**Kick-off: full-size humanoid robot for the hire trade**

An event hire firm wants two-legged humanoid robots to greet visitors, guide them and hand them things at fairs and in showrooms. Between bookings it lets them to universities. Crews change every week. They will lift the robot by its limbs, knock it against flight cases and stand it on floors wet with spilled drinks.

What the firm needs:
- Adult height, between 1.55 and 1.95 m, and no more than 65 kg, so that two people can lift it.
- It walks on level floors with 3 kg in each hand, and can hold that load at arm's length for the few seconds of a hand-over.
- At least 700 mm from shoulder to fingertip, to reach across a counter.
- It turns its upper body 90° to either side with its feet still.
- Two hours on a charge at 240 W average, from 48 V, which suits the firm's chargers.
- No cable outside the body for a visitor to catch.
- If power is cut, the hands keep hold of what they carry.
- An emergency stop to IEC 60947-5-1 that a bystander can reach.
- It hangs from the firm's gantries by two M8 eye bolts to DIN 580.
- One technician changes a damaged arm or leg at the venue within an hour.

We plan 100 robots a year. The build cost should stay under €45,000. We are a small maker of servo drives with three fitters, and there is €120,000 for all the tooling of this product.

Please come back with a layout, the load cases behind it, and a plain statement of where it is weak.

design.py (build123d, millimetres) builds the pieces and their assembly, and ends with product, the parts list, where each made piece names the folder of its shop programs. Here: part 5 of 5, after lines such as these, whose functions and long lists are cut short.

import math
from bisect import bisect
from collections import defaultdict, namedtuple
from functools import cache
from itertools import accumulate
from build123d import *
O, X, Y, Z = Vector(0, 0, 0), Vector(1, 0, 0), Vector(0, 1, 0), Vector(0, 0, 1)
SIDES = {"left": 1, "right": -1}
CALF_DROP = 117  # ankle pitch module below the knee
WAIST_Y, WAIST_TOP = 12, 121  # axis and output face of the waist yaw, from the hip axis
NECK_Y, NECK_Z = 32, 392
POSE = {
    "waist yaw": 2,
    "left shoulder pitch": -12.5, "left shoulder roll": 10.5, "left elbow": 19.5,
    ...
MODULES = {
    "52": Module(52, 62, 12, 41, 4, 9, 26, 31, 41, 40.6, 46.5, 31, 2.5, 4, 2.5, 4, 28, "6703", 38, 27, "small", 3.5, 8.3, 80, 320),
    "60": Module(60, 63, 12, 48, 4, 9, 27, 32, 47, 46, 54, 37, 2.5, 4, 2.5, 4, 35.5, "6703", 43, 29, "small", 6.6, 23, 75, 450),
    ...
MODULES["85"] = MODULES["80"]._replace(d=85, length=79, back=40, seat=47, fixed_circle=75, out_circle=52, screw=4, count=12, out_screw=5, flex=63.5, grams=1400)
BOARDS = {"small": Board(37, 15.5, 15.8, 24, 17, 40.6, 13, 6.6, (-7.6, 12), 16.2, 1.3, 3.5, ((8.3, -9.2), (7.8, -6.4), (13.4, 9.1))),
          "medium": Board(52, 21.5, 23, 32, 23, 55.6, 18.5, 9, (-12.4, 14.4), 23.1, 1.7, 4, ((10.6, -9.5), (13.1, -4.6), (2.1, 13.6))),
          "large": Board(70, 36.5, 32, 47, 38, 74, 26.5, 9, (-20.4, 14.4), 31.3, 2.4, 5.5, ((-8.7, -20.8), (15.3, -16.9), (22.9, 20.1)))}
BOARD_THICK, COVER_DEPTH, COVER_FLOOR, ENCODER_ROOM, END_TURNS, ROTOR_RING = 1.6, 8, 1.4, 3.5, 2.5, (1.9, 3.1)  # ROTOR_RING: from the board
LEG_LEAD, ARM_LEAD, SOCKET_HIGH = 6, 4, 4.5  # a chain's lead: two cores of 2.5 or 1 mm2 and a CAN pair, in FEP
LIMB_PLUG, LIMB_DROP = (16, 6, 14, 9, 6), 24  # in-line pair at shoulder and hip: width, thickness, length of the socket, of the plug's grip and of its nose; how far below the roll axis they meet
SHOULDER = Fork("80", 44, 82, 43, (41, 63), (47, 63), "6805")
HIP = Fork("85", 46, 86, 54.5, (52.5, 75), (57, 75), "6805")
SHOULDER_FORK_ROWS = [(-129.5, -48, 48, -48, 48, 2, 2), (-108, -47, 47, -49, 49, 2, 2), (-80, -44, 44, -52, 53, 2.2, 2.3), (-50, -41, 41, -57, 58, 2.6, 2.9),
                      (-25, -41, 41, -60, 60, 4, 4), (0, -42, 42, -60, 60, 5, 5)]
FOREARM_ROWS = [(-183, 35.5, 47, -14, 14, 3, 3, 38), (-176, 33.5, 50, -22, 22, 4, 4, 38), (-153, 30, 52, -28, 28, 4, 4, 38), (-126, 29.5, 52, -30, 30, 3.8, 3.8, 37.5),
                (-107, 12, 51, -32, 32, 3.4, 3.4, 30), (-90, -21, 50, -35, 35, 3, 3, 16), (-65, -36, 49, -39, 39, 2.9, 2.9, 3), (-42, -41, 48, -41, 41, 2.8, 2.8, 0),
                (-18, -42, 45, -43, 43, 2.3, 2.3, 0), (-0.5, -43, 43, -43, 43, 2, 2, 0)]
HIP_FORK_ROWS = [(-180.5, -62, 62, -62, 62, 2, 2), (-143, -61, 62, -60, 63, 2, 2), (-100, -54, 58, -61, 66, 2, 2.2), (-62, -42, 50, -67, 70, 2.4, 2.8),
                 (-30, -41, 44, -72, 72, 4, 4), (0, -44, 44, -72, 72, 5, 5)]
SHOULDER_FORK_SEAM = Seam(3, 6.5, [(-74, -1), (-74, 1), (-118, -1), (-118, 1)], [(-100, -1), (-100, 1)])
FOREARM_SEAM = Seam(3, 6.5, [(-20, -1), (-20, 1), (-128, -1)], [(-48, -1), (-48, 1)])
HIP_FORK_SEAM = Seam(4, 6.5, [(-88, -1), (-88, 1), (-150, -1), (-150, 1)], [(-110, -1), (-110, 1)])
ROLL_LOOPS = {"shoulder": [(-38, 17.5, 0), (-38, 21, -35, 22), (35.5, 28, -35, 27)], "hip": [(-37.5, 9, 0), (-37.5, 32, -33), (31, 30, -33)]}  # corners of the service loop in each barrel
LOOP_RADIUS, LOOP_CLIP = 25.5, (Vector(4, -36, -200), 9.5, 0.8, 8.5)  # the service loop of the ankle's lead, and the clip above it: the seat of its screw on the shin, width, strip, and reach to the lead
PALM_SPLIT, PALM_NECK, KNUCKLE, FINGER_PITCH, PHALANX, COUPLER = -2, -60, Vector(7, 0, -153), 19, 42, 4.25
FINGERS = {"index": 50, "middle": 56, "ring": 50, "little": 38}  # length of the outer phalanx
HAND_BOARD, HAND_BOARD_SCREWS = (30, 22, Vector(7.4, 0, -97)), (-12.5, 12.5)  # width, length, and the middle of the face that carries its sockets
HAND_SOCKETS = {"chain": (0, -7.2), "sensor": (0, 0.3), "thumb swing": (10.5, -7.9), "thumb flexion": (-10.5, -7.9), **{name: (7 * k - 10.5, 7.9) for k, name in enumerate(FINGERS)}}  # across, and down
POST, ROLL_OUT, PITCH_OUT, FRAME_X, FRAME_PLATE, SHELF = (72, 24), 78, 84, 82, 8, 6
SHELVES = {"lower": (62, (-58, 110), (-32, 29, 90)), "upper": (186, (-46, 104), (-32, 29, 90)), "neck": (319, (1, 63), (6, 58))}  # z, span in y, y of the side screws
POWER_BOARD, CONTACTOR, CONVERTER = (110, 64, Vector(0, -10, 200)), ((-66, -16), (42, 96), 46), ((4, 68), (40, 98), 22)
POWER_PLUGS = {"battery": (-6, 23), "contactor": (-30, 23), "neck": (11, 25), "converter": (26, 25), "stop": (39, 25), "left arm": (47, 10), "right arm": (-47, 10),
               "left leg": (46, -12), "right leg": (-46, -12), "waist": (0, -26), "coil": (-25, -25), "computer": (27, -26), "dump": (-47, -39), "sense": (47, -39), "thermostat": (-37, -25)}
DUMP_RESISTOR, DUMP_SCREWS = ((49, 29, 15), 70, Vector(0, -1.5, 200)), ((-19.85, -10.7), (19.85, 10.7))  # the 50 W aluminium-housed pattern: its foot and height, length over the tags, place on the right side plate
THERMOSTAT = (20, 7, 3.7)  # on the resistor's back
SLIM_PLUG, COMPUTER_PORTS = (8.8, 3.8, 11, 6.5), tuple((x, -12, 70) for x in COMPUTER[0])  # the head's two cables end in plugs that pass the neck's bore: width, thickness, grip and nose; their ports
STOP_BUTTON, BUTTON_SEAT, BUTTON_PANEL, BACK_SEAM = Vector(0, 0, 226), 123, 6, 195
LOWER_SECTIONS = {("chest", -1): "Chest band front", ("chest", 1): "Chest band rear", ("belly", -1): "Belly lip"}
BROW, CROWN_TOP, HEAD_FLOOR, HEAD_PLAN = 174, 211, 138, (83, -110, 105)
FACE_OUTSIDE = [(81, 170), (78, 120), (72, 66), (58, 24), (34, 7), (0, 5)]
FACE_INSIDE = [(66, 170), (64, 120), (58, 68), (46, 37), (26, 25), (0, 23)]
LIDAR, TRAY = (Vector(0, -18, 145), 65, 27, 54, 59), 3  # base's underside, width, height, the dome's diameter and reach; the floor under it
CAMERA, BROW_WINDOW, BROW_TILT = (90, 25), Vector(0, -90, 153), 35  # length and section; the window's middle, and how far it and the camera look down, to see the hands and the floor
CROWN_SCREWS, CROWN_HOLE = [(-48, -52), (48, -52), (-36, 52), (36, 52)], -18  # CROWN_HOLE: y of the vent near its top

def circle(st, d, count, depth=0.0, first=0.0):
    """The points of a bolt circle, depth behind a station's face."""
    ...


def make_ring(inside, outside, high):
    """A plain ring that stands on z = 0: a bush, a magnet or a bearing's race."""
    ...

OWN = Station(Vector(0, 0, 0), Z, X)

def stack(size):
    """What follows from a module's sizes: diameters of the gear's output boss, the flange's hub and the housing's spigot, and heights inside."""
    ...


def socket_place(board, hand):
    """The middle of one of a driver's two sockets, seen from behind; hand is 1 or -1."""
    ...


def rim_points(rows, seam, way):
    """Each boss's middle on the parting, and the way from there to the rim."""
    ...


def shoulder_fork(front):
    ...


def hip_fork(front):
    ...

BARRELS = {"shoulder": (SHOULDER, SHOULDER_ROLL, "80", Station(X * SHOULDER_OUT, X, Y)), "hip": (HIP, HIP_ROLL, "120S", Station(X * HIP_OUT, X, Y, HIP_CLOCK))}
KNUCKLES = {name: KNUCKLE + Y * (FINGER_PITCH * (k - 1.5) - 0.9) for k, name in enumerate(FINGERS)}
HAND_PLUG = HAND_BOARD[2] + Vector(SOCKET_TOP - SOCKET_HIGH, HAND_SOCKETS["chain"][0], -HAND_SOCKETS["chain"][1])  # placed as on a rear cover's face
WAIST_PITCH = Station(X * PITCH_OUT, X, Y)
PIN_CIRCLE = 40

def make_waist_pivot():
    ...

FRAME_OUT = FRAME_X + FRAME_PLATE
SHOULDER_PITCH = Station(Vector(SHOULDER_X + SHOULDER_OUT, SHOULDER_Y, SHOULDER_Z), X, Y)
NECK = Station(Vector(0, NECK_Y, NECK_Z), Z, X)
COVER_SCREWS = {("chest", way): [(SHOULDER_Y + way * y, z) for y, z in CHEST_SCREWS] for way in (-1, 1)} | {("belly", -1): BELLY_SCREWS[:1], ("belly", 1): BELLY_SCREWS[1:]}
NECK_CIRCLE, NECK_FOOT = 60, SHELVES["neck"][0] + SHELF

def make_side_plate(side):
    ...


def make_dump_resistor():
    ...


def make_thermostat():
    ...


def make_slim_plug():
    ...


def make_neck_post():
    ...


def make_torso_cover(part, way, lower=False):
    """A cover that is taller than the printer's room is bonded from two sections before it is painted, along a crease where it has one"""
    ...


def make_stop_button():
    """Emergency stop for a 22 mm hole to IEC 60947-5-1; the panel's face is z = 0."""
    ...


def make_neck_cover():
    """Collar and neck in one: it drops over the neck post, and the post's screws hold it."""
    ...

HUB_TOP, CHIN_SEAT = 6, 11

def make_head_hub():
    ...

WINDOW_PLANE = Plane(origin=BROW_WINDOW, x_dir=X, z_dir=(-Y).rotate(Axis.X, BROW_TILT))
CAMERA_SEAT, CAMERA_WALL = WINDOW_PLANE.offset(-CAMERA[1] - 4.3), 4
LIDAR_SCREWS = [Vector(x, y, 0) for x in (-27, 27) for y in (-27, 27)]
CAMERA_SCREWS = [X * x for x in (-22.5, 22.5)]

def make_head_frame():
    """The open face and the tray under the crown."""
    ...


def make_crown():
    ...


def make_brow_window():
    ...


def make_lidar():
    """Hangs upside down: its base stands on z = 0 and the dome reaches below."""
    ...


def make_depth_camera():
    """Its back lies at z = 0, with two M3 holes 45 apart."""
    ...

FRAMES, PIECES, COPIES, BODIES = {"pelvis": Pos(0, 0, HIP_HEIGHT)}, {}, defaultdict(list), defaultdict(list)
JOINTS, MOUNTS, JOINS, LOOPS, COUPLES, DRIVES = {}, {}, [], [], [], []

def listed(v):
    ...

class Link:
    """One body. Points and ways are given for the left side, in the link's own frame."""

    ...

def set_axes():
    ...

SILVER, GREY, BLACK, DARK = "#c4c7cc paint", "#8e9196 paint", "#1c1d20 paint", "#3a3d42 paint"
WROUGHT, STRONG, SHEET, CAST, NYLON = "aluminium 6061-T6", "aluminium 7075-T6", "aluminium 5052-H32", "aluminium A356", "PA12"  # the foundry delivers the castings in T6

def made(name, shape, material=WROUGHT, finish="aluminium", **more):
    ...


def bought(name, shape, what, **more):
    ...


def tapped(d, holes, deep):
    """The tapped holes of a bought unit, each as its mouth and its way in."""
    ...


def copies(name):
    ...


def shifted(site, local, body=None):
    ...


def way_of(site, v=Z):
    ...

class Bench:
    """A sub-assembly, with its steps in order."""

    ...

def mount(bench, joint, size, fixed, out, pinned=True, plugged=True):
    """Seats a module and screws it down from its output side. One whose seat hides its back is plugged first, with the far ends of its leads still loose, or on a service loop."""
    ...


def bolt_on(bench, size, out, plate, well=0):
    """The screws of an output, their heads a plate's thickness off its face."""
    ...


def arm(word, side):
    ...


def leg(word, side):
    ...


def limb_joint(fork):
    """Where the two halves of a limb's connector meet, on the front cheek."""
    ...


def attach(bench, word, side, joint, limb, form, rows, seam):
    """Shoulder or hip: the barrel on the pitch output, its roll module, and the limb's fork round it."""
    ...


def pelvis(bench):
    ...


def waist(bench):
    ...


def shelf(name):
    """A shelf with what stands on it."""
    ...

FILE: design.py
def torso(bench, race):
    link = Link("torso")
    side_screws = lambda side: bench.screws(3, 16, [Link("torso", side).at((FRAME_OUT, y, z + SHELF / 2), X) for z, _, ys in SHELVES.values() for y in ys])
    bench.put(made("Left side plate", make_side_plate(1)), link.own, link.way(X), 20)
    bolt_on(bench, "80", link.station(WAIST_PITCH), FRAME_OUT - PITCH_OUT)
    for name in SHELVES:
        bench.take(shelf(name), link.way(-X), 180)
    side_screws(1)
    bench.put(made("Right side plate", make_side_plate(-1)), link.own, link.way(-X), 20)
    side_screws(-1)
    site = link.at(DUMP_RESISTOR[2] - X * FRAME_OUT, -X, Y)
    resistor = bench.put(bought("Dump resistor", make_dump_resistor(), "aluminium-housed wirewound resistor 4.7 ohm 50 W", material=WROUGHT, finish="#b8923a paint", grams=32), site, travel=10)
    bench.screws(3, 8, [shifted(site, Pos(x, y, 2)) for x, y in DUMP_SCREWS])
    switch = bought("Dump thermostat", make_thermostat(), "bimetal thermal cut-out in an insulated case, opens at 90 C, 48 V DC 5 A", material="steel", finish="steel", grams=2)
    JOINS.append([bench.put(switch, shifted(site, Pos(0, 0, DUMP_RESISTOR[0][2])), travel=10), resistor, "glue"])  # with heat-conducting epoxy
    site = Link("torso", -1).at(X * FRAME_OUT, X, Y)
    JOINS.append([race, bench.put(made("Waist pivot", make_waist_pivot(), STRONG), site, travel=20), "glue"])
    bench.screws(4, 12, [shifted(site, Pos(p)) for p in circle(OWN, PIN_CIRCLE, 4, -4)])
    for word, side in SIDES.items():
        mount(bench, f"{word} shoulder pitch", "80", Link("torso", side).station(SHOULDER_PITCH), Link("shoulder", side).station(BARRELS["shoulder"][3]))
    bench.put(made("Neck post", make_neck_post()), link.station(NECK), travel=10)
    mount(bench, "neck yaw", "52", link.station(NECK), Link("head").station(OWN))
    bench.put(made("Neck cover", make_neck_cover(), NYLON, SILVER), link.own, travel=100)
    bench.screws(3, 16, [link.at(p) for p in circle(NECK, NECK_CIRCLE, 4, NECK_Z - NECK_FOOT - 10)])


def covers(bench):
    link = Link("torso")
    for (part, way), places in COVER_SCREWS.items():
        name = f"{part.capitalize()} cover {'front' if way < 0 else 'rear'}"
        cover = Bench(name.lower())
        panel = cover.put(made(name, make_torso_cover(part, way), NYLON, SILVER), link.own)
        if (part, way) in LOWER_SECTIONS:
            JOINS.append([cover.put(made(LOWER_SECTIONS[part, way], make_torso_cover(part, way, True), NYLON, SILVER), link.own, link.way(-Z), 40), panel, "glue"])
        if (part, way) == ("chest", 1):
            thread = lambda male, low, high: [{"male": male, "d": 22, "pitch": 1, "from": [0, 0, high], "to": [0, 0, low]}]
            cover.put(bought("Stop button", make_stop_button(), "emergency stop button 22 mm, two break contacts", material="PA6", finish="#c0281e plastic", grams=40, threads=thread(True, -14, -1)),
                      link.at(STOP_BUTTON + Y * (BUTTON_SEAT + BUTTON_PANEL), Y), travel=35)
            cover.put(bought("Button lock ring", make_ring(22, 29, 5), "knurled lock ring M22 x 1", material="PA6", finish="black plastic", grams=2, threads=thread(False, 0, 5)),
                      link.at(STOP_BUTTON + Y * BUTTON_SEAT, -Y), travel=28)
        bench.take(cover, link.way(Y * way), 130)
        for side in (1, -1):
            bench.screws(3, 12, [Link("torso", side).at((FRAME_OUT + 5, y, z), X) for y, z in places])


def computer_port(at):
    return Vector(at) + Z * (SHELVES["lower"][0] + SHELF)


def head(bench):
    link, built, crown = Link("head"), Bench("head"), Bench("crown")
    bench.put(made("Head hub", make_head_hub(), WROUGHT, DARK), link.own, travel=12)
    frame = built.put(made("Head frame", make_head_frame(), NYLON, GREY), link.own)
    JOINS.append([built.put(made("Brow window", make_brow_window(), "acrylic", "clear"), shifted(link.own, WINDOW_PLANE.location * Pos(0, 0, -2)), travel=12), frame, "glue"])
    built.inserts([link.at(LIDAR[0] + p) for p in LIDAR_SCREWS], frame)
    seat = shifted(link.own, CAMERA_SEAT.location)
    built.put(bought("Depth camera", make_depth_camera(), "stereo depth camera 90 x 25 x 25, USB 3, 5 V 3.5 W", material=WROUGHT, finish=BLACK, grams=72, threads=tapped(3, [(p, Z) for p in CAMERA_SCREWS], 6)),
              seat, way_of(seat, Y), 50)
    built.screws(3, 8, [shifted(seat, Pos(p - Z * CAMERA_WALL) * Rot(180, 0, 0)) for p in CAMERA_SCREWS])
    bench.take(built, link.way(Z), 20)
    bolt_on(bench, "52", link.station(OWN), CHIN_SEAT, well=12)  # with a long bit, down through the tray
    bench.put(bought("Lidar", make_lidar(), "dome lidar 360 deg, 9 to 27 V, 6.5 W, Ethernet", material=WROUGHT, finish="#0d0e10 plastic", grams=265), link.at(LIDAR[0], Z, X), travel=95)
    bench.screws(3, 30, [link.at(LIDAR[0] + p + Z * LIDAR[2]) for p in LIDAR_SCREWS])
    crown.inserts([link.at((x, y, BROW), -Z) for x, y in CROWN_SCREWS], crown.put(made("Crown", make_crown(), NYLON, GREY), link.own))
    bench.take(crown, link.way(Z), 20)
    bench.screws(3, 8, [link.at((x, y, BROW - 4), -Z) for x, y in CROWN_SCREWS], well=34)
    for at, name, what in zip(COMPUTER_PORTS, ("Lidar plug", "Camera plug"), ("slim 6-way plug of the lidar's Ethernet and 24 V cable", "slim USB-C plug of the camera's cable")):
        site = Link("torso").at(computer_port(at), X * at[0], Y)
        JOINS.append([bench.put(bought(name, make_slim_plug(), f"{what}, {SLIM_PLUG[0]} x {SLIM_PLUG[1]}", material="PA6", finish="black plastic"), site, travel=8), "Computer-1", "press"])


def forearm_tolerances(side):
    """The pads on which the forearm's halves meet lie at two levels; they are faced in one set-up."""
    pads = [listed(Link("forearm", side).sided(p + Z * 2.5)) for p, _ in rim_points(FOREARM_ROWS, FOREARM_SEAM, X)]
    return {"general": "ISO 2768-mK", "features": [{"at": p, "place": 0.02} for p in pads]}


def robot():
    bench = Bench("robot")
    set_axes()
    pelvis(bench)
    torso(bench, waist(bench))
    head(bench)
    covers(bench)
    for word, side in SIDES.items():
        attach(bench, word, side, "hip", leg, hip_fork, HIP_FORK_ROWS, HIP_FORK_SEAM)
        attach(bench, word, side, "shoulder", arm, shoulder_fork, SHOULDER_FORK_ROWS, SHOULDER_FORK_SEAM)
    return bench


# ======== Harness. Each lead is made singly, from one driver to the next; one end is threaded with its four contacts crimped on, and its plug's housing is clipped over them afterwards
Corner = namedtuple("Corner", "body at radius", defaults=[None])

def cable(d, *stretches, finish="black rubber"):
    """A cable along straight runs. Its ends leave their plugs straight, and its corners are rounded to three diameters unless they name a radius."""
    corners = [c for stretch in stretches for c in stretch]
    legs = [b.at - a.at for a, b in zip(corners, corners[1:])]
    ways = [leg.normalized() for leg in legs]
    reach = [d / 2, *((c.radius or 3 * d) * math.tan(math.radians(u.get_angle(v)) / 2) for c, u, v in zip(corners[1:], ways, ways[1:])), d / 2]
    share = [min(1, leg.length / (a + b)) for leg, a, b in zip(legs, reach, reach[1:])]
    points = [(corners[0].body, corners[0].at, ways[0])]
    for k, c in enumerate(corners[1:-1], 1):
        far = reach[k] * min(share[k - 1], share[k])
        points += [(c.body, c.at - ways[k - 1] * far, ways[k - 1]), (c.body, c.at + ways[k] * far, ways[k])]
    points.append((corners[-1].body, corners[-1].at, ways[-1]))
    points = [p for k, p in enumerate(points) if not k or (p[1] - points[k - 1][1]).length > 0.3]
    return {"d": d, "finish": finish, "through": [[body, [round(c, 2) + 0.0 for c in p], listed(w)] for body, p, w in points]}


def on_site(site, *points):
    return [Corner(site[0], (site[1] * Pos(*p[:3])).position, *p[3:]) for p in points]


def via(name, *points, side=1):
    link = Link(name, side)
    return [Corner(link.name, link.point(p[:3]), *p[3:]) for p in map(tuple, points)]


def plug(joint, hand, turn, far):
    """From the middle of one of a module's two plugs, under the clamp, to a corner so far away. It leaves toward the rim at a turn of 0, away from the other plug at 90, and toward the bore at 180."""
    size, _, back, lead, _ = MOUNTS[joint]
    start = socket_place(MODULES[size].board, hand) + Z * (lead / 2)
    return on_site(back, tuple(start), tuple(start - X.rotate(Axis.Z, -hand * turn) * far))


def into(joint, hand, turn, far):
    return plug(joint, hand, turn, far)[::-1]


def onward(joint, hand, lane=0.0):
    """From a plug along the rear cover, and in one bend over the guide's lip into the bore, whose length takes the twist. Two leads that share a bore keep to their lanes."""
    m, lead = MODULES[MOUNTS[joint].size], MOUNTS[joint].lead
    start = socket_place(m.board, hand)
    way = (Y * (hand * lane) - start).normalized()
    chord = lambda r: math.sqrt(r ** 2 - start.cross(way).length ** 2)
    return plug(joint, hand, math.degrees(math.atan2(hand * way.Y, -way.X)), min(3 * lead - chord(m.bore / 2) - 1, chord((m.bore - lead) / 2 - 0.2)) - start.dot(way))


def phase_leads(size, fixed):
    """From the stator through the housing and the board's notch, and round the magnet ring to three pads. They are formed once, and lie tighter than a moving lead."""
    s, b = stack(size), BOARDS[MODULES[size].board]
    top, between = s.ledge - BOARD_THICK, (b.out_ring / 2 + b.screws) / 2 - 1
    for turn, (x, y) in zip((180, 60, -60), b.pads):
        hole, angle, over = Vector(b.phases, 0) + (X * 0.58 * b.wire).rotate(Axis.Z, turn), math.degrees(math.atan2(-y, x)), top - 3.6
        detour = [(X * between).rotate(Axis.Z, angle * k / 3) for k in (1, 2) if abs(angle) > 60]
        yield cable(b.wire, on_site(fixed, (hole.X, hole.Y, s.wall + 1), *((p.X, p.Y, over) for p in (hole, *detour, Vector(x, -y))), (x, -y, top - 0.4)), finish="#c0281e rubber")


def board_plug(name, x=0.0, high=8):
    return POWER_BOARD[2] + Vector(*POWER_PLUGS[name], high) + X * x


def over_board(name, high, x=0.0):
    """Out of one of the power board's plugs, straight up to a corner."""
    return board_plug(name, x), board_plug(name, x, high)


def limb_ends(fork):
    """Where the leads end in a limb connector's plug and socket."""
    return limb_joint(fork) + Z * (LIMB_PLUG[3] / 2), limb_joint(fork) - Z * (LIMB_PLUG[2] - 2)


def arm_leads(word, side):
    at, j = lambda name, *points: via(name, *points, side=side), lambda name: f"{word} {name}"
    socket = lambda name, x=-6: HAND_BOARD[2] + Vector(x, HAND_SOCKETS[name][0], -HAND_SOCKETS[name][1])
    above, below = limb_ends(SHOULDER)
    return [
        *(cable(ARM_LEAD, *stretches) for stretches in [
            (at("torso", *over_board("left arm", 28)), into(j("shoulder pitch"), side, 90, 24)),
            (onward(j("shoulder pitch"), -side), at("shoulder", (-59, 4.5, 0), *ROLL_LOOPS["shoulder"]), into(j("shoulder roll"), -side, 180, 54)),
            (onward(j("shoulder roll"), side), at("shoulder fork", (0, above.Y, 2), above)),
            (at("shoulder fork", below), into(j("arm yaw"), side, -10, 31)),
            (onward(j("arm yaw"), -side), at("upper arm", (3, 0.5, -81), (-21.5, -10, -124), (-29, -12.5, -142)), into(j("elbow"), -side, 90, 13)),
            (onward(j("elbow"), side), at("elbow fork", (54.5, 0, 2)), into(j("forearm turn"), side, 15, 34)),
            (onward(j("forearm turn"), -side), at("forearm", (0, 2.5, -12)), into(j("wrist pitch"), side, 0, 25)),
            (onward(j("wrist pitch"), -side), at("forearm", (43, -1, -40), (44, -2, -120), (48.6, -0.5, -153.5)),
             at("wrist", (22.9, -0.3, -1.3), (22.6, 20.4, 1.8), (20.5, 33.3, 10.4), (10, 30.9, 20.4)), into(j("wrist flexion"), -side, 90, 21)),
            (onward(j("wrist flexion"), side), at("hand", (0, -36, 3.5), (0, -36, -34), (0.5, 2, -30), (0, -1.5, -66), (0.4, -1, HAND_PLUG.Z)))]),
        cable(1.5, at("hand", socket("sensor"), socket("sensor", -13.5), (-9, 12.5, -95), (2.5, 13, -72), (2.5, 1.5, -62.5), (4, -0.5, -45.5), (4.6, 0, -41))),
        *(cable(1.5, at("hand", socket(name), socket(name, -16.4), (-7, k.Y - 1.5, -114.5), (3, k.Y - 1.5, -119))) for name, k in KNUCKLES.items()),
        cable(1.5, at("hand", socket("thumb swing"), socket("thumb swing", -18), (-10.6, 10.5, -80), (-10.6, 1, -80))),
        cable(1.5, at("hand", socket("thumb flexion"), (0, -10, -87), (-0.5, -8.5, -70.5), (-4, -14, -66.2), (-6, -29.5, -68.7)),
              at("thumb base", (-7, 1, 11.5), (-13.5, -7, 1.5), (-12, -9.5, -21), (-1.5, -11.5, -20), (0, -18.5, -19.5))),
    ]


def leg_leads(word, side):
    at, j, lane = lambda name, *points: via(name, *points, side=side), lambda name: f"{word} {name}", LEG_LEAD / 2 + 0.1
    waist_bore = via("waist", (side * 4, -10 - 4 * side, 80), (1.2, -side * lane, 40), (1.2, -side * lane, -10)) + via("pelvis", (0.9, WAIST_Y - side * lane, 43))
    (above, below), calf, (seat, _, strip, reach) = limb_ends(HIP), lane + 0.2, LOOP_CLIP
    clip = seat + Vector(-LEG_LEAD / 2 - strip, reach, 0)
    # The ankle's pitch takes 24 more of its lead; the service loop under the clip gives 45 before it is down to a radius of three diameters
    loop = [(x, y, z, LOOP_RADIUS) for x, y, z in ((LOOP_RADIUS, -23, -290), (-LOOP_RADIUS, -20, -290), (-LOOP_RADIUS, -17, -290 + 2 * LOOP_RADIUS), (LOOP_RADIUS, -14, -290 + 2 * LOOP_RADIUS))]
    return [cable(LEG_LEAD, *stretches) for stretches in [
        (at("torso", *over_board("left leg", 32), (68, 10, 232), (70, 12, 47), (4, 22, 47)), waist_bore, into(j("hip pitch"), -1, 90, 21)),
        (onward(j("hip pitch"), 1), at("hip", *ROLL_LOOPS["hip"]), into(j("hip roll"), -side, 175, 50)),
        (onward(j("hip roll"), side), at("hip fork", (0, above.Y, 3), above)),
        (at("hip fork", below, below - Z * 14), into(j("hip yaw"), side, -10, 28)),
        (onward(j("hip yaw"), -side), at("thigh", (0, 0, -50), (-38, 0, -160), (-46.5, 0, -191)), into(j("knee"), -side, 90, 24)),
        (onward(j("knee"), side), at("shin", (65.5, 0, -5), (57, 0, -72.5), (-34, -20, -73.5), (-36, 3, calf - CALF_DROP)), onward(j("ankle pitch"), side, calf)[::-1]),
        (onward(j("ankle pitch"), -side, calf), at("shin", (-36, 3, -calf - CALF_DROP), (-32.5, -26.5, -158), clip + Z * 17, clip - Z * 13, (LOOP_RADIUS, -26, -240), *loop, (20, -8, -312)),
         at("ankle", (4.5, -2, 50)), into(j("ankle roll"), -side, 0, 20))]]


def harness():
    cables = [lead for size, fixed, *_ in MOUNTS.values() for lead in phase_leads(size, fixed)]
    for word, side in SIDES.items():
        cables += arm_leads(word, side) + leg_leads(word, side)
    (_, _, high), long, dump = DUMP_RESISTOR
    torso_, red, tags, cut_out = lambda *points: via("torso", *points), "#c0281e rubber", dump - X * (FRAME_OUT + high / 2), dump - X * (FRAME_OUT + high + THERMOSTAT[2] / 2)
    cables += [
        cable(ARM_LEAD, torso_(*over_board("waist", 24), (0, -63, 224), (0, -63, 48)), into("waist pitch", -1, 90, 24)),
        cable(ARM_LEAD, plug("waist pitch", 1, 90, 19), via("waist cross", (-18.5, -24, -24)), into("waist roll", -1, 90, 19)),
        cable(ARM_LEAD, plug("waist roll", 1, 0, 24), via("waist cross", (-36, -4, -42)), via("waist", (-4.8, 0, 52), (-4.8, 0, -10)), onward("waist yaw", 1, 4.8)[::-1]),
        cable(ARM_LEAD, plug("waist yaw", -1, 0, 14), via("pelvis", (0, 56, 41))),
        cable(ARM_LEAD, torso_(*over_board("neck", 36), (11.5, 25.5, 303.5)), into("neck yaw", 1, 170, 18.5)),
        cable(5.5, torso_(*over_board("battery", 40, -3.6), (-6, 72, 240), (-6, 72, 160)), finish=red),
        cable(5.5, torso_(*over_board("battery", 30, 3.6), (-5, 52, 230), (-5, 52, 160))),
        *(cable(5.5, torso_(*over_board("contactor", 60, x), (end, 56, 260), (end, 56, 238)), finish=red) for x, end in ((3.6, -26), (-3.6, -54))),
        cable(3, torso_(*over_board("coil", 54), (-40, 80, 276), (-40, 80, 238))),
        cable(4, torso_(*over_board("converter", 36), (26, 56, 236), (26, 56, 214))),
        cable(4, torso_((8, 40, 195), (8, -4, 194.5), (8, -4, 178))),
        *(cable(3, torso_(*over_board(name, 22), (x, -69, 222), (x, -69, 160), (x, -56, 160))) for name, x in (("computer", 27), ("sense", 40))),
        cable(3, torso_(*over_board("stop", 26), (3, 70, 226), (0, 97, 226))),
        cable(2.5, torso_(*over_board("dump", 20, -2.5), (tags.X, -50, 220), (tags.X, -50, tags.Z), tags - Y * (long / 2 - 1)), finish=red),
        cable(2.5, torso_(*over_board("dump", 25, 2.5), (-110, -49, 225), (-114, -20, 210), (-114, 46, tags.Z), (tags.X, 46, tags.Z), tags + Y * (long / 2 - 1)), finish=red),
        cable(3, torso_(*over_board("thermostat", 36), (cut_out.X, -35, 236), (cut_out.X, -24, cut_out.Z), cut_out - Y * (THERMOSTAT[0] / 2 - 0.5))),
    ]
    camera, port = [CAMERA_SEAT.from_local_coords((CAMERA[0] / 2 + far, 0, 8)) for far in (14, -0.5)], computer_port(COMPUTER_PORTS[1])
    for side, end in ((1, [(62, -34, 153), *camera]), (-1, [(60, -22, 156), (32.5, -18, 156)])):  # to the camera, and to the lidar
        face = [((a[0] + b[0]) / 2, -24, (a[1] + b[1]) / 2) for a, b in zip(FACE_OUTSIDE[4:0:-1], FACE_INSIDE[4:0:-1])]
        cables.append(cable(3.5, via("torso", port + X * 5, port + X * 21.5, (71, -12, 200), (66, -10, 254), (24, 36, 280), (2.2, 33, 305), (2.2, 33, 380), side=side),
                            via("head", (2.2, 1.5, 12.5), (2.2, -24, 12.5), *face, (69.5, -24, 143), *end, side=side)))
    return cables


def both(**angles):
    return {f"{word} {name.replace('_', ' ')}": angle for word in SIDES for name, angle in angles.items()}


def grip(angle):
    return both(**{f"{name}_finger": angle for name in FINGERS}, thumb_swing=20 + angle, thumb_flexion=angle / 3)


SHOW = [
    (1.0, {"left hip pitch": 12, "left knee": 10, "left ankle pitch": -2, "right hip pitch": 45, "right knee": 72, "right ankle pitch": 10, "right hip roll": 6, "right hip yaw": -10, "right ankle roll": -6,
           "left shoulder pitch": 12, "right shoulder pitch": -8, "waist yaw": -6}),
    (1.0, {"left hip pitch": -8, "left knee": 3, "left ankle pitch": 8, "right hip pitch": 15, "right knee": 1, "right ankle pitch": 3, "right hip roll": 0, "right hip yaw": 0, "right ankle roll": 0,
           "left shoulder pitch": 20, "right shoulder pitch": -14, "waist yaw": 0}),
    (1.4, both(hip_pitch=18, knee=36, ankle_pitch=18, hip_roll=4, hip_yaw=8, ankle_roll=-4, shoulder_pitch=38, shoulder_roll=20, arm_yaw=-15, elbow=50, forearm_turn=0, wrist_pitch=-15, wrist_flexion=12)
     | {"waist yaw": 30, "waist pitch": 8, "waist roll": 5, "neck yaw": 25}),
    (0.7, grip(50) | both(wrist_flexion=-20, wrist_pitch=0)),
    (1.6, both(hip_pitch=3, knee=6, ankle_pitch=3, hip_roll=0, hip_yaw=0, ankle_roll=0, shoulder_pitch=25, elbow=95, forearm_turn=50, wrist_pitch=15) | {"waist yaw": -30, "waist pitch": -3, "waist roll": -4, "neck yaw": -35}),
    (1.3, grip(0) | {"waist yaw": 0, "waist roll": 0, "neck yaw": 0, "right shoulder roll": 80, "right arm yaw": 70, "right forearm turn": -60, "right wrist flexion": 10}),
]


if __name__ == "__main__":
    order = robot().steps
    assembly = Compound(children=[
        *copies("Ankle barrel"),  # Ankle barrel
        *copies("Ankle crank"),  # Ankle crank
        *copies("Ankle rod"),  # Ankle rod
        *copies("Belly cover front"),  # Belly cover front
        *copies("Belly cover rear"),  # Belly cover rear
        *copies("Belly lip"),  # Belly lip
        *copies("Brow window"),  # Brow window
        *copies("Cable tube 120"),  # Cable tube 120
        *copies("Cable tube 120S"),  # Cable tube 120S
        *copies("Cable tube 52"),  # Cable tube 52
        *copies("Cable tube 60"),  # Cable tube 60
        *copies("Cable tube 70"),  # Cable tube 70
        *copies("Cable tube 80"),  # Cable tube 80
        *copies("Cable tube 85"),  # Cable tube 85
        *copies("Cable tube 97"),  # Cable tube 97
        *copies("Cap 118"),  # Cap 118
        *copies("Cap 58"),  # Cap 58
        *copies("Cap 68"),  # Cap 68
        *copies("Cap 82"),  # Cap 82
        *copies("Cap 86"),  # Cap 86
        *copies("Chest band front"),  # Chest band front
        *copies("Chest band rear"),  # Chest band rear
        *copies("Chest cover front"),  # Chest cover front
        *copies("Chest cover rear"),  # Chest cover rear
        *copies("Crank pin"),  # Crank pin
        *copies("Crown"),  # Crown
        *copies("Driver board large"),  # Driver board large
        *copies("Driver board medium"),  # Driver board medium
        *copies("Driver board small"),  # Driver board small
        *copies("Finger link"),  # Finger link
        *copies("Foot bracket"),  # Foot bracket
        *copies("Foot cap 58"),  # Foot cap 58
        *copies("Foot plate"),  # Foot plate
        *copies("Hand board"),  # Hand board
        *copies("Hand bracket"),  # Hand bracket
        *copies("Head frame"),  # Head frame
        *copies("Head hub"),  # Head hub
        *copies("Heel cover"),  # Heel cover
        *copies("Heel sole"),  # Heel sole
        *copies("Hip bracket"),  # Hip bracket
        *copies("Hip sleeve"),  # Hip sleeve
        *copies("Inner phalanx"),  # Inner phalanx
        *copies("Lead clamp large 6"),  # Lead clamp large 6
        *copies("Lead clamp medium 4"),  # Lead clamp medium 4
        *copies("Lead clamp medium 6"),  # Lead clamp medium 6
        *copies("Lead clamp small 4"),  # Lead clamp small 4
        *copies("Lead clamp small 6"),  # Lead clamp small 6
        *copies("Left elbow fork inner"),  # Left elbow fork inner
        *copies("Left elbow fork outer"),  # Left elbow fork outer
        *copies("Left forearm inner"),  # Left forearm inner
        *copies("Left forearm outer"),  # Left forearm outer
        *copies("Left hip fork front"),  # Left hip fork front
        *copies("Left hip fork rear"),  # Left hip fork rear
        *copies("Left palm"),  # Left palm
        *copies("Left palm cover"),  # Left palm cover
        *copies("Left shin inner"),  # Left shin inner
        *copies("Left shin outer"),  # Left shin outer
        *copies("Left side plate"),  # Left side plate
        *copies("Left thigh inner"),  # Left thigh inner
        *copies("Left thigh outer"),  # Left thigh outer
        *copies("Left upper arm inner"),  # Left upper arm inner
        *copies("Left upper arm outer"),  # Left upper arm outer
        *copies("Lower shelf"),  # Lower shelf
        *copies("Motor housing 120"),  # Motor housing 120
        *copies("Motor housing 120S"),  # Motor housing 120S
        *copies("Motor housing 52"),  # Motor housing 52
        *copies("Motor housing 60"),  # Motor housing 60
        *copies("Motor housing 70"),  # Motor housing 70
        *copies("Motor housing 80"),  # Motor housing 80
        *copies("Motor housing 85"),  # Motor housing 85
        *copies("Motor housing 97"),  # Motor housing 97
        *copies("Neck cover"),  # Neck cover
        *copies("Neck post"),  # Neck post
        *copies("Neck shelf"),  # Neck shelf
        *copies("Outer phalanx 38"),  # Outer phalanx 38
        *copies("Outer phalanx 50"),  # Outer phalanx 50
        *copies("Outer phalanx 56"),  # Outer phalanx 56
        *copies("Output flange 120"),  # Output flange 120
        *copies("Output flange 120S"),  # Output flange 120S
        *copies("Output flange 52"),  # Output flange 52
        *copies("Output flange 60"),  # Output flange 60
        *copies("Output flange 70"),  # Output flange 70
        *copies("Output flange 80"),  # Output flange 80
        *copies("Output flange 85"),  # Output flange 85
        *copies("Output flange 97"),  # Output flange 97
        *copies("Pelvis cover front"),  # Pelvis cover front
        *copies("Pelvis cover rear"),  # Pelvis cover rear
        *copies("Pelvis frame"),  # Pelvis frame
        *copies("Pelvis panel"),  # Pelvis panel
        *copies("Power board"),  # Power board
        *copies("Rear cover large"),  # Rear cover large
        *copies("Rear cover medium"),  # Rear cover medium
        *copies("Rear cover small"),  # Rear cover small
        *copies("Right elbow fork inner"),  # Right elbow fork inner
        *copies("Right elbow fork outer"),  # Right elbow fork outer
        *copies("Right forearm inner"),  # Right forearm inner
        *copies("Right forearm outer"),  # Right forearm outer
        *copies("Right hip fork front"),  # Right hip fork front
        *copies("Right hip fork rear"),  # Right hip fork rear
        *copies("Right palm"),  # Right palm
        *copies("Right palm cover"),  # Right palm cover
        *copies("Right shin inner"),  # Right shin inner
        *copies("Right shin outer"),  # Right shin outer
        *copies("Right side plate"),  # Right side plate
        *copies("Right thigh inner"),  # Right thigh inner
        *copies("Right thigh outer"),  # Right thigh outer
        *copies("Right upper arm inner"),  # Right upper arm inner
        *copies("Right upper arm outer"),  # Right upper arm outer
        *copies("Rotor shaft 120"),  # Rotor shaft 120
        *copies("Rotor shaft 120S"),  # Rotor shaft 120S
        *copies("Rotor shaft 52"),  # Rotor shaft 52
        *copies("Rotor shaft 60"),  # Rotor shaft 60
        *copies("Rotor shaft 70"),  # Rotor shaft 70
        *copies("Rotor shaft 80"),  # Rotor shaft 80
        *copies("Rotor shaft 85"),  # Rotor shaft 85
        *copies("Rotor shaft 97"),  # Rotor shaft 97
        *copies("Shoulder bracket"),  # Shoulder bracket
        *copies("Shoulder fork front"),  # Shoulder fork front
        *copies("Shoulder fork rear"),  # Shoulder fork rear
        *copies("Shoulder sleeve"),  # Shoulder sleeve
        *copies("Stop block"),  # Stop block
        *copies("Stop post"),  # Stop post
        *copies("Thumb"),  # Thumb
        *copies("Thumb base"),  # Thumb base
        *copies("Thumb cheek"),  # Thumb cheek
        *copies("Toe cover"),  # Toe cover
        *copies("Toe sole"),  # Toe sole
        *copies("Tube guide 12"),  # Tube guide 12
        *copies("Tube guide 18"),  # Tube guide 18
        *copies("Tube guide 27"),  # Tube guide 27
        *copies("Tube guide 32"),  # Tube guide 32
        *copies("Upper shelf"),  # Upper shelf
        *copies("Waist bracket"),  # Waist bracket
        *copies("Waist cross"),  # Waist cross
        *copies("Waist pivot"),  # Waist pivot
        *copies("Waist post"),  # Waist post
        *copies("Wrist barrel"),  # Wrist barrel
        *copies("Wrist cap"),  # Wrist cap
        *copies("Wrist crank"),  # Wrist crank
        *copies("Wrist lever"),  # Wrist lever
        *copies("Wrist link"),  # Wrist link
        *copies("Wrist plate"),  # Wrist plate
        *copies("Actuator output"),  # Actuator output
        *copies("Battery"),  # Battery
        *copies("Bearing 6703 inner ring"),  # Bearing 6703 inner ring
        *copies("Bearing 6703 outer ring"),  # Bearing 6703 outer ring
        *copies("Bearing 6705 inner ring"),  # Bearing 6705 inner ring
        *copies("Bearing 6705 outer ring"),  # Bearing 6705 outer ring
        *copies("Bearing 6707 inner ring"),  # Bearing 6707 inner ring
        *copies("Bearing 6707 outer ring"),  # Bearing 6707 outer ring
        *copies("Bearing 6708 inner ring"),  # Bearing 6708 inner ring
        *copies("Bearing 6708 outer ring"),  # Bearing 6708 outer ring
        *copies("Bearing 6805 inner ring"),  # Bearing 6805 inner ring
        *copies("Bearing 6805 outer ring"),  # Bearing 6805 outer ring
        *copies("Bearing 6808 inner ring"),  # Bearing 6808 inner ring
        *copies("Bearing 6808 outer ring"),  # Bearing 6808 outer ring
        *copies("Bearing 6902 inner ring"),  # Bearing 6902 inner ring
        *copies("Bearing 6902 outer ring"),  # Bearing 6902 outer ring
        *copies("Bearing CRB20 inner ring"),  # Bearing CRB20 inner ring
        *copies("Bearing CRB20 outer ring"),  # Bearing CRB20 outer ring
        *copies("Board spacer"),  # Board spacer
        *copies("Button lock ring"),  # Button lock ring
        *copies("Button screw M3x6 with thread lock"),  # Button screw M3x6 with thread lock
        *copies("Button screw M4x6 with thread lock"),  # Button screw M4x6 with thread lock
        *copies("Camera plug"),  # Camera plug
        *copies("Chain plug large 6"),  # Chain plug large 6
        *copies("Chain plug medium 4"),  # Chain plug medium 4
        *copies("Chain plug medium 6"),  # Chain plug medium 6
        *copies("Chain plug small 4"),  # Chain plug small 4
        *copies("Chain plug small 6"),  # Chain plug small 6
        *copies("Chain socket 6.6"),  # Chain socket 6.6
        *copies("Chain socket 9"),  # Chain socket 9
        *copies("Chain terminator small 4"),  # Chain terminator small 4
        *copies("Chain terminator small 6"),  # Chain terminator small 6
        *copies("Crank nut with thread lock"),  # Crank nut with thread lock
        *copies("Circular spline 120"),  # Circular spline 120
        *copies("Circular spline 120S"),  # Circular spline 120S
        *copies("Circular spline 52"),  # Circular spline 52
        *copies("Circular spline 60"),  # Circular spline 60
        *copies("Circular spline 60 ratio 101"),  # Circular spline 60 ratio 101
        *copies("Circular spline 70"),  # Circular spline 70
        *copies("Circular spline 80"),  # Circular spline 80
        *copies("Circular spline 80 ratio 101"),  # Circular spline 80 ratio 101
        *copies("Circular spline 85 ratio 161"),  # Circular spline 85 ratio 161
        *copies("Circular spline 97"),  # Circular spline 97
        *copies("Computer"),  # Computer
        *copies("Contactor"),  # Contactor
        *copies("Converter"),  # Converter
        *copies("Depth camera"),  # Depth camera
        *copies("Dowel 3x10"),  # Dowel 3x10
        *copies("Dump resistor"),  # Dump resistor
        *copies("Dump thermostat"),  # Dump thermostat
        *copies("Encoder ring 120"),  # Encoder ring 120
        *copies("Encoder ring 120S"),  # Encoder ring 120S
        *copies("Encoder ring 52"),  # Encoder ring 52
        *copies("Encoder ring 60"),  # Encoder ring 60
        *copies("Encoder ring 70"),  # Encoder ring 70
        *copies("Encoder ring 80"),  # Encoder ring 80
        *copies("Encoder ring 97"),  # Encoder ring 97
        *copies("Finger actuator"),  # Finger actuator
        *copies("Flexspline 120"),  # Flexspline 120
        *copies("Flexspline 120S"),  # Flexspline 120S
        *copies("Flexspline 52"),  # Flexspline 52
        *copies("Flexspline 60"),  # Flexspline 60
        *copies("Flexspline 60 ratio 101"),  # Flexspline 60 ratio 101
        *copies("Flexspline 70"),  # Flexspline 70
        *copies("Flexspline 80"),  # Flexspline 80
        *copies("Flexspline 80 ratio 101"),  # Flexspline 80 ratio 101
        *copies("Flexspline 85 ratio 161"),  # Flexspline 85 ratio 161
        *copies("Flexspline 97"),  # Flexspline 97
        *copies("Foot bush"),  # Foot bush
        *copies("Force sensor"),  # Force sensor
        *copies("Grommet 12"),  # Grommet 12
        *copies("Grommet 18"),  # Grommet 18
        *copies("Grommet 27"),  # Grommet 27
        *copies("Grommet 32"),  # Grommet 32
        *copies("Inertial sensor"),  # Inertial sensor
        *copies("Insert M3"),  # Insert M3
        *copies("Knurled drive pin"),  # Knurled drive pin
        *copies("Knurled hinge pin"),  # Knurled hinge pin
        *copies("Knurled link pin"),  # Knurled link pin
        *copies("Lead liner"),  # Lead liner
        *copies("Lidar"),  # Lidar
        *copies("Lidar plug"),  # Lidar plug
        *copies("Limb plug"),  # Limb plug
        *copies("Limb socket"),  # Limb socket
        *copies("Link bush"),  # Link bush
        *copies("Lip seal 120"),  # Lip seal 120
        *copies("Lip seal 120S"),  # Lip seal 120S
        *copies("Lip seal 52"),  # Lip seal 52
        *copies("Lip seal 60"),  # Lip seal 60
        *copies("Lip seal 70"),  # Lip seal 70
        *copies("Lip seal 80"),  # Lip seal 80
        *copies("Lip seal 97"),  # Lip seal 97
        *copies("Lock nut M8"),  # Lock nut M8
        *copies("Loop clip"),  # Loop clip
        *copies("Motor rotor 120"),  # Motor rotor 120
        *copies("Motor rotor 120S"),  # Motor rotor 120S
        *copies("Motor rotor 52"),  # Motor rotor 52
        *copies("Motor rotor 60"),  # Motor rotor 60
        *copies("Motor rotor 70"),  # Motor rotor 70
        *copies("Motor rotor 80"),  # Motor rotor 80
        *copies("Motor rotor 97"),  # Motor rotor 97
        *copies("Motor stator 120"),  # Motor stator 120
        *copies("Motor stator 120S"),  # Motor stator 120S
        *copies("Motor stator 52"),  # Motor stator 52
        *copies("Motor stator 60"),  # Motor stator 60
        *copies("Motor stator 70"),  # Motor stator 70
        *copies("Motor stator 80"),  # Motor stator 80
        *copies("Motor stator 97"),  # Motor stator 97
        *copies("Nylon-insert nut M6"),  # Nylon-insert nut M6
        *copies("Output encoder ring 12"),  # Output encoder ring 12
        *copies("Output encoder ring 18"),  # Output encoder ring 18
        *copies("Output encoder ring 27"),  # Output encoder ring 27
        *copies("Output encoder ring 32"),  # Output encoder ring 32
        *copies("Rod end"),  # Rod end
        *copies("Rod end ball"),  # Rod end ball
        *copies("Roll pin"),  # Roll pin
        *copies("Screw M2.5x12"),  # Screw M2.5x12
        *copies("Screw M2.5x16"),  # Screw M2.5x16
        *copies("Screw M2.5x20"),  # Screw M2.5x20
        *copies("Screw M2.5x25"),  # Screw M2.5x25
        *copies("Screw M2.5x8"),  # Screw M2.5x8
        *copies("Screw M2x10"),  # Screw M2x10
        *copies("Screw M2x6"),  # Screw M2x6
        *copies("Screw M3x12"),  # Screw M3x12
        *copies("Screw M3x16"),  # Screw M3x16
        *copies("Screw M3x20"),  # Screw M3x20
        *copies("Screw M3x25"),  # Screw M3x25
        *copies("Screw M3x30"),  # Screw M3x30
        *copies("Screw M3x45"),  # Screw M3x45
        *copies("Screw M3x8"),  # Screw M3x8
        *copies("Screw M4x12"),  # Screw M4x12
        *copies("Screw M4x16"),  # Screw M4x16
        *copies("Screw M4x25"),  # Screw M4x25
        *copies("Screw M4x35"),  # Screw M4x35
        *copies("Screw M5x16"),  # Screw M5x16
        *copies("Screw M5x20"),  # Screw M5x20
        *copies("Screw M5x25"),  # Screw M5x25
        *copies("Screw M5x35"),  # Screw M5x35
        *copies("Shoulder screw"),  # Shoulder screw
        *copies("Shoulder screw 8x25"),  # Shoulder screw 8x25
        *copies("Spring pin 2.5x10"),  # Spring pin 2.5x10
        *copies("Spring pin 2.5x12"),  # Spring pin 2.5x12
        *copies("Spring pin 3x10"),  # Spring pin 3x10
        *copies("Spring pin 3x16"),  # Spring pin 3x16
        *copies("Spring pin 4x10"),  # Spring pin 4x10
        *copies("Spring pin 4x16"),  # Spring pin 4x16
        *copies("Spring pin 5x20"),  # Spring pin 5x20
        *copies("Stop button"),  # Stop button
        *copies("Tapping screw 2.2x6.5"),  # Tapping screw 2.2x6.5
        *copies("Thumb actuator"),  # Thumb actuator
        *copies("Washer M4"),  # Washer M4
        *copies("Washer M6"),  # Washer M6
        *copies("Wave generator 120"),  # Wave generator 120
        *copies("Wave generator 120S"),  # Wave generator 120S
        *copies("Wave generator 52"),  # Wave generator 52
        *copies("Wave generator 60"),  # Wave generator 60
        *copies("Wave generator 60 ratio 101"),  # Wave generator 60 ratio 101
        *copies("Wave generator 70"),  # Wave generator 70
        *copies("Wave generator 80"),  # Wave generator 80
        *copies("Wave generator 80 ratio 101"),  # Wave generator 80 ratio 101
        *copies("Wave generator 85 ratio 161"),  # Wave generator 85 ratio 161
        *copies("Wave generator 97"),  # Wave generator 97
        *copies("Wave washer 6703"),  # Wave washer 6703
        *copies("Wave washer 6705"),  # Wave washer 6705
        *copies("Wave washer 6707"),  # Wave washer 6707
        *copies("Wave washer 6708"),  # Wave washer 6708
    ])

    product = {
        "name": "Full-size bipedal humanoid robot",
        "yearly": 100,
        "pieces": {name: info for name, (_, info) in PIECES.items()},
        "bodies": dict(BODIES),
        "joins": JOINS,
        "joints": list(JOINTS.values()),
        "loops": LOOPS,
        "couples": COUPLES,
        "drives": DRIVES,
        # Rails
        #   48 V bus: battery, 10 Ah, 40 A peak, with its own protection and switch -> 40 A fuse on the power board -> contactor -> six fused plugs
        #     the controller holds the sum of all drives to 40 A; a joint's peak torque comes at low speed, where it draws a fraction of its phase current
        #   precharge and coil: 48 V through a 3 A fuse, the stop button's contacts and the computer's watchdog contact; 10 ohm charge the bus to 94% with all boards awake, and the coil closes above 90%
        #     the computer reads the bus and the stop button, so it sees a welded contactor, and doesn't restart by itself
        #   dump: above 57 V a chopper puts the bus on the 4.7 ohm resistor, which takes 700 W from a full battery's braking or from a fall
        #     should the chopper stick on, its own 5 A time-lag fuse opens within seconds, and a cut-out on the resistor, in series with the stop button, drops the contactor at 90 C
        #     there are no brakes: the robot is started and parked on a gantry, after a stop the drivers short their windings to slow its fall, and the hands' worms keep their grip
        #   24 V, 4 A from the converter, which is fed through a 10 A fuse ahead of the contactor: the computer, and through it the lidar; the camera takes 5 V from the computer
        #   7.4 V from the hand board in each palm, at the end of the arm's chain, 3 A for the second that a grip takes: it takes CAN, and drives six actuators on a serial bus; the force sensor has a socket on it
        # Chains, each with 48 V and CAN in one gauge from end to end: legs 2.5 mm2 (30 A fuse), arms and waist 1 mm2 (12 A), neck 1 mm2 (5 A)
        #   each driver has a socket for the lead that arrives and one for the next, under one screwed clamp; arms and legs also part at a connector under the front cap of shoulder and hip
        #   every node times CAN from a crystal; each chain has 120 ohm on the power board, and at its far end in a terminator plug, the hand board or the inertial sensor
        #   each board drives its motor through three leads, of 0.35, 1 or 2.5 mm2 for 6, 15 or 30 A peak, and reads the magnet rings on its rotor and its output
        #   the inertial sensor hangs on the waist's chain; the computer's fan is its own
        "cables": harness(),
        "tools": [{"on": f"{word.capitalize()} palm-1", "at": listed(Link("hand", side).point((PALM_SPLIT, 0, -120))), "payload_kg": 3} for word, side in SIDES.items()],
        "balances": True,
        "tolerances": {f"{word.capitalize()} forearm {half}": forearm_tolerances(side) for word, side in SIDES.items() for half in ("inner", "outer")},
        "order": order,
        "show": [{"move": {name: round(angle - POSE.get(name, 0), 1) for name, angle in angles.items()}, "seconds": seconds} for seconds, angles in SHOW],
        "spec": {"grams": 58000, "volts": 48, "watts": 240, "run_hours": 2},  # watts and hours are estimates from the battery's 480 Wh
    }
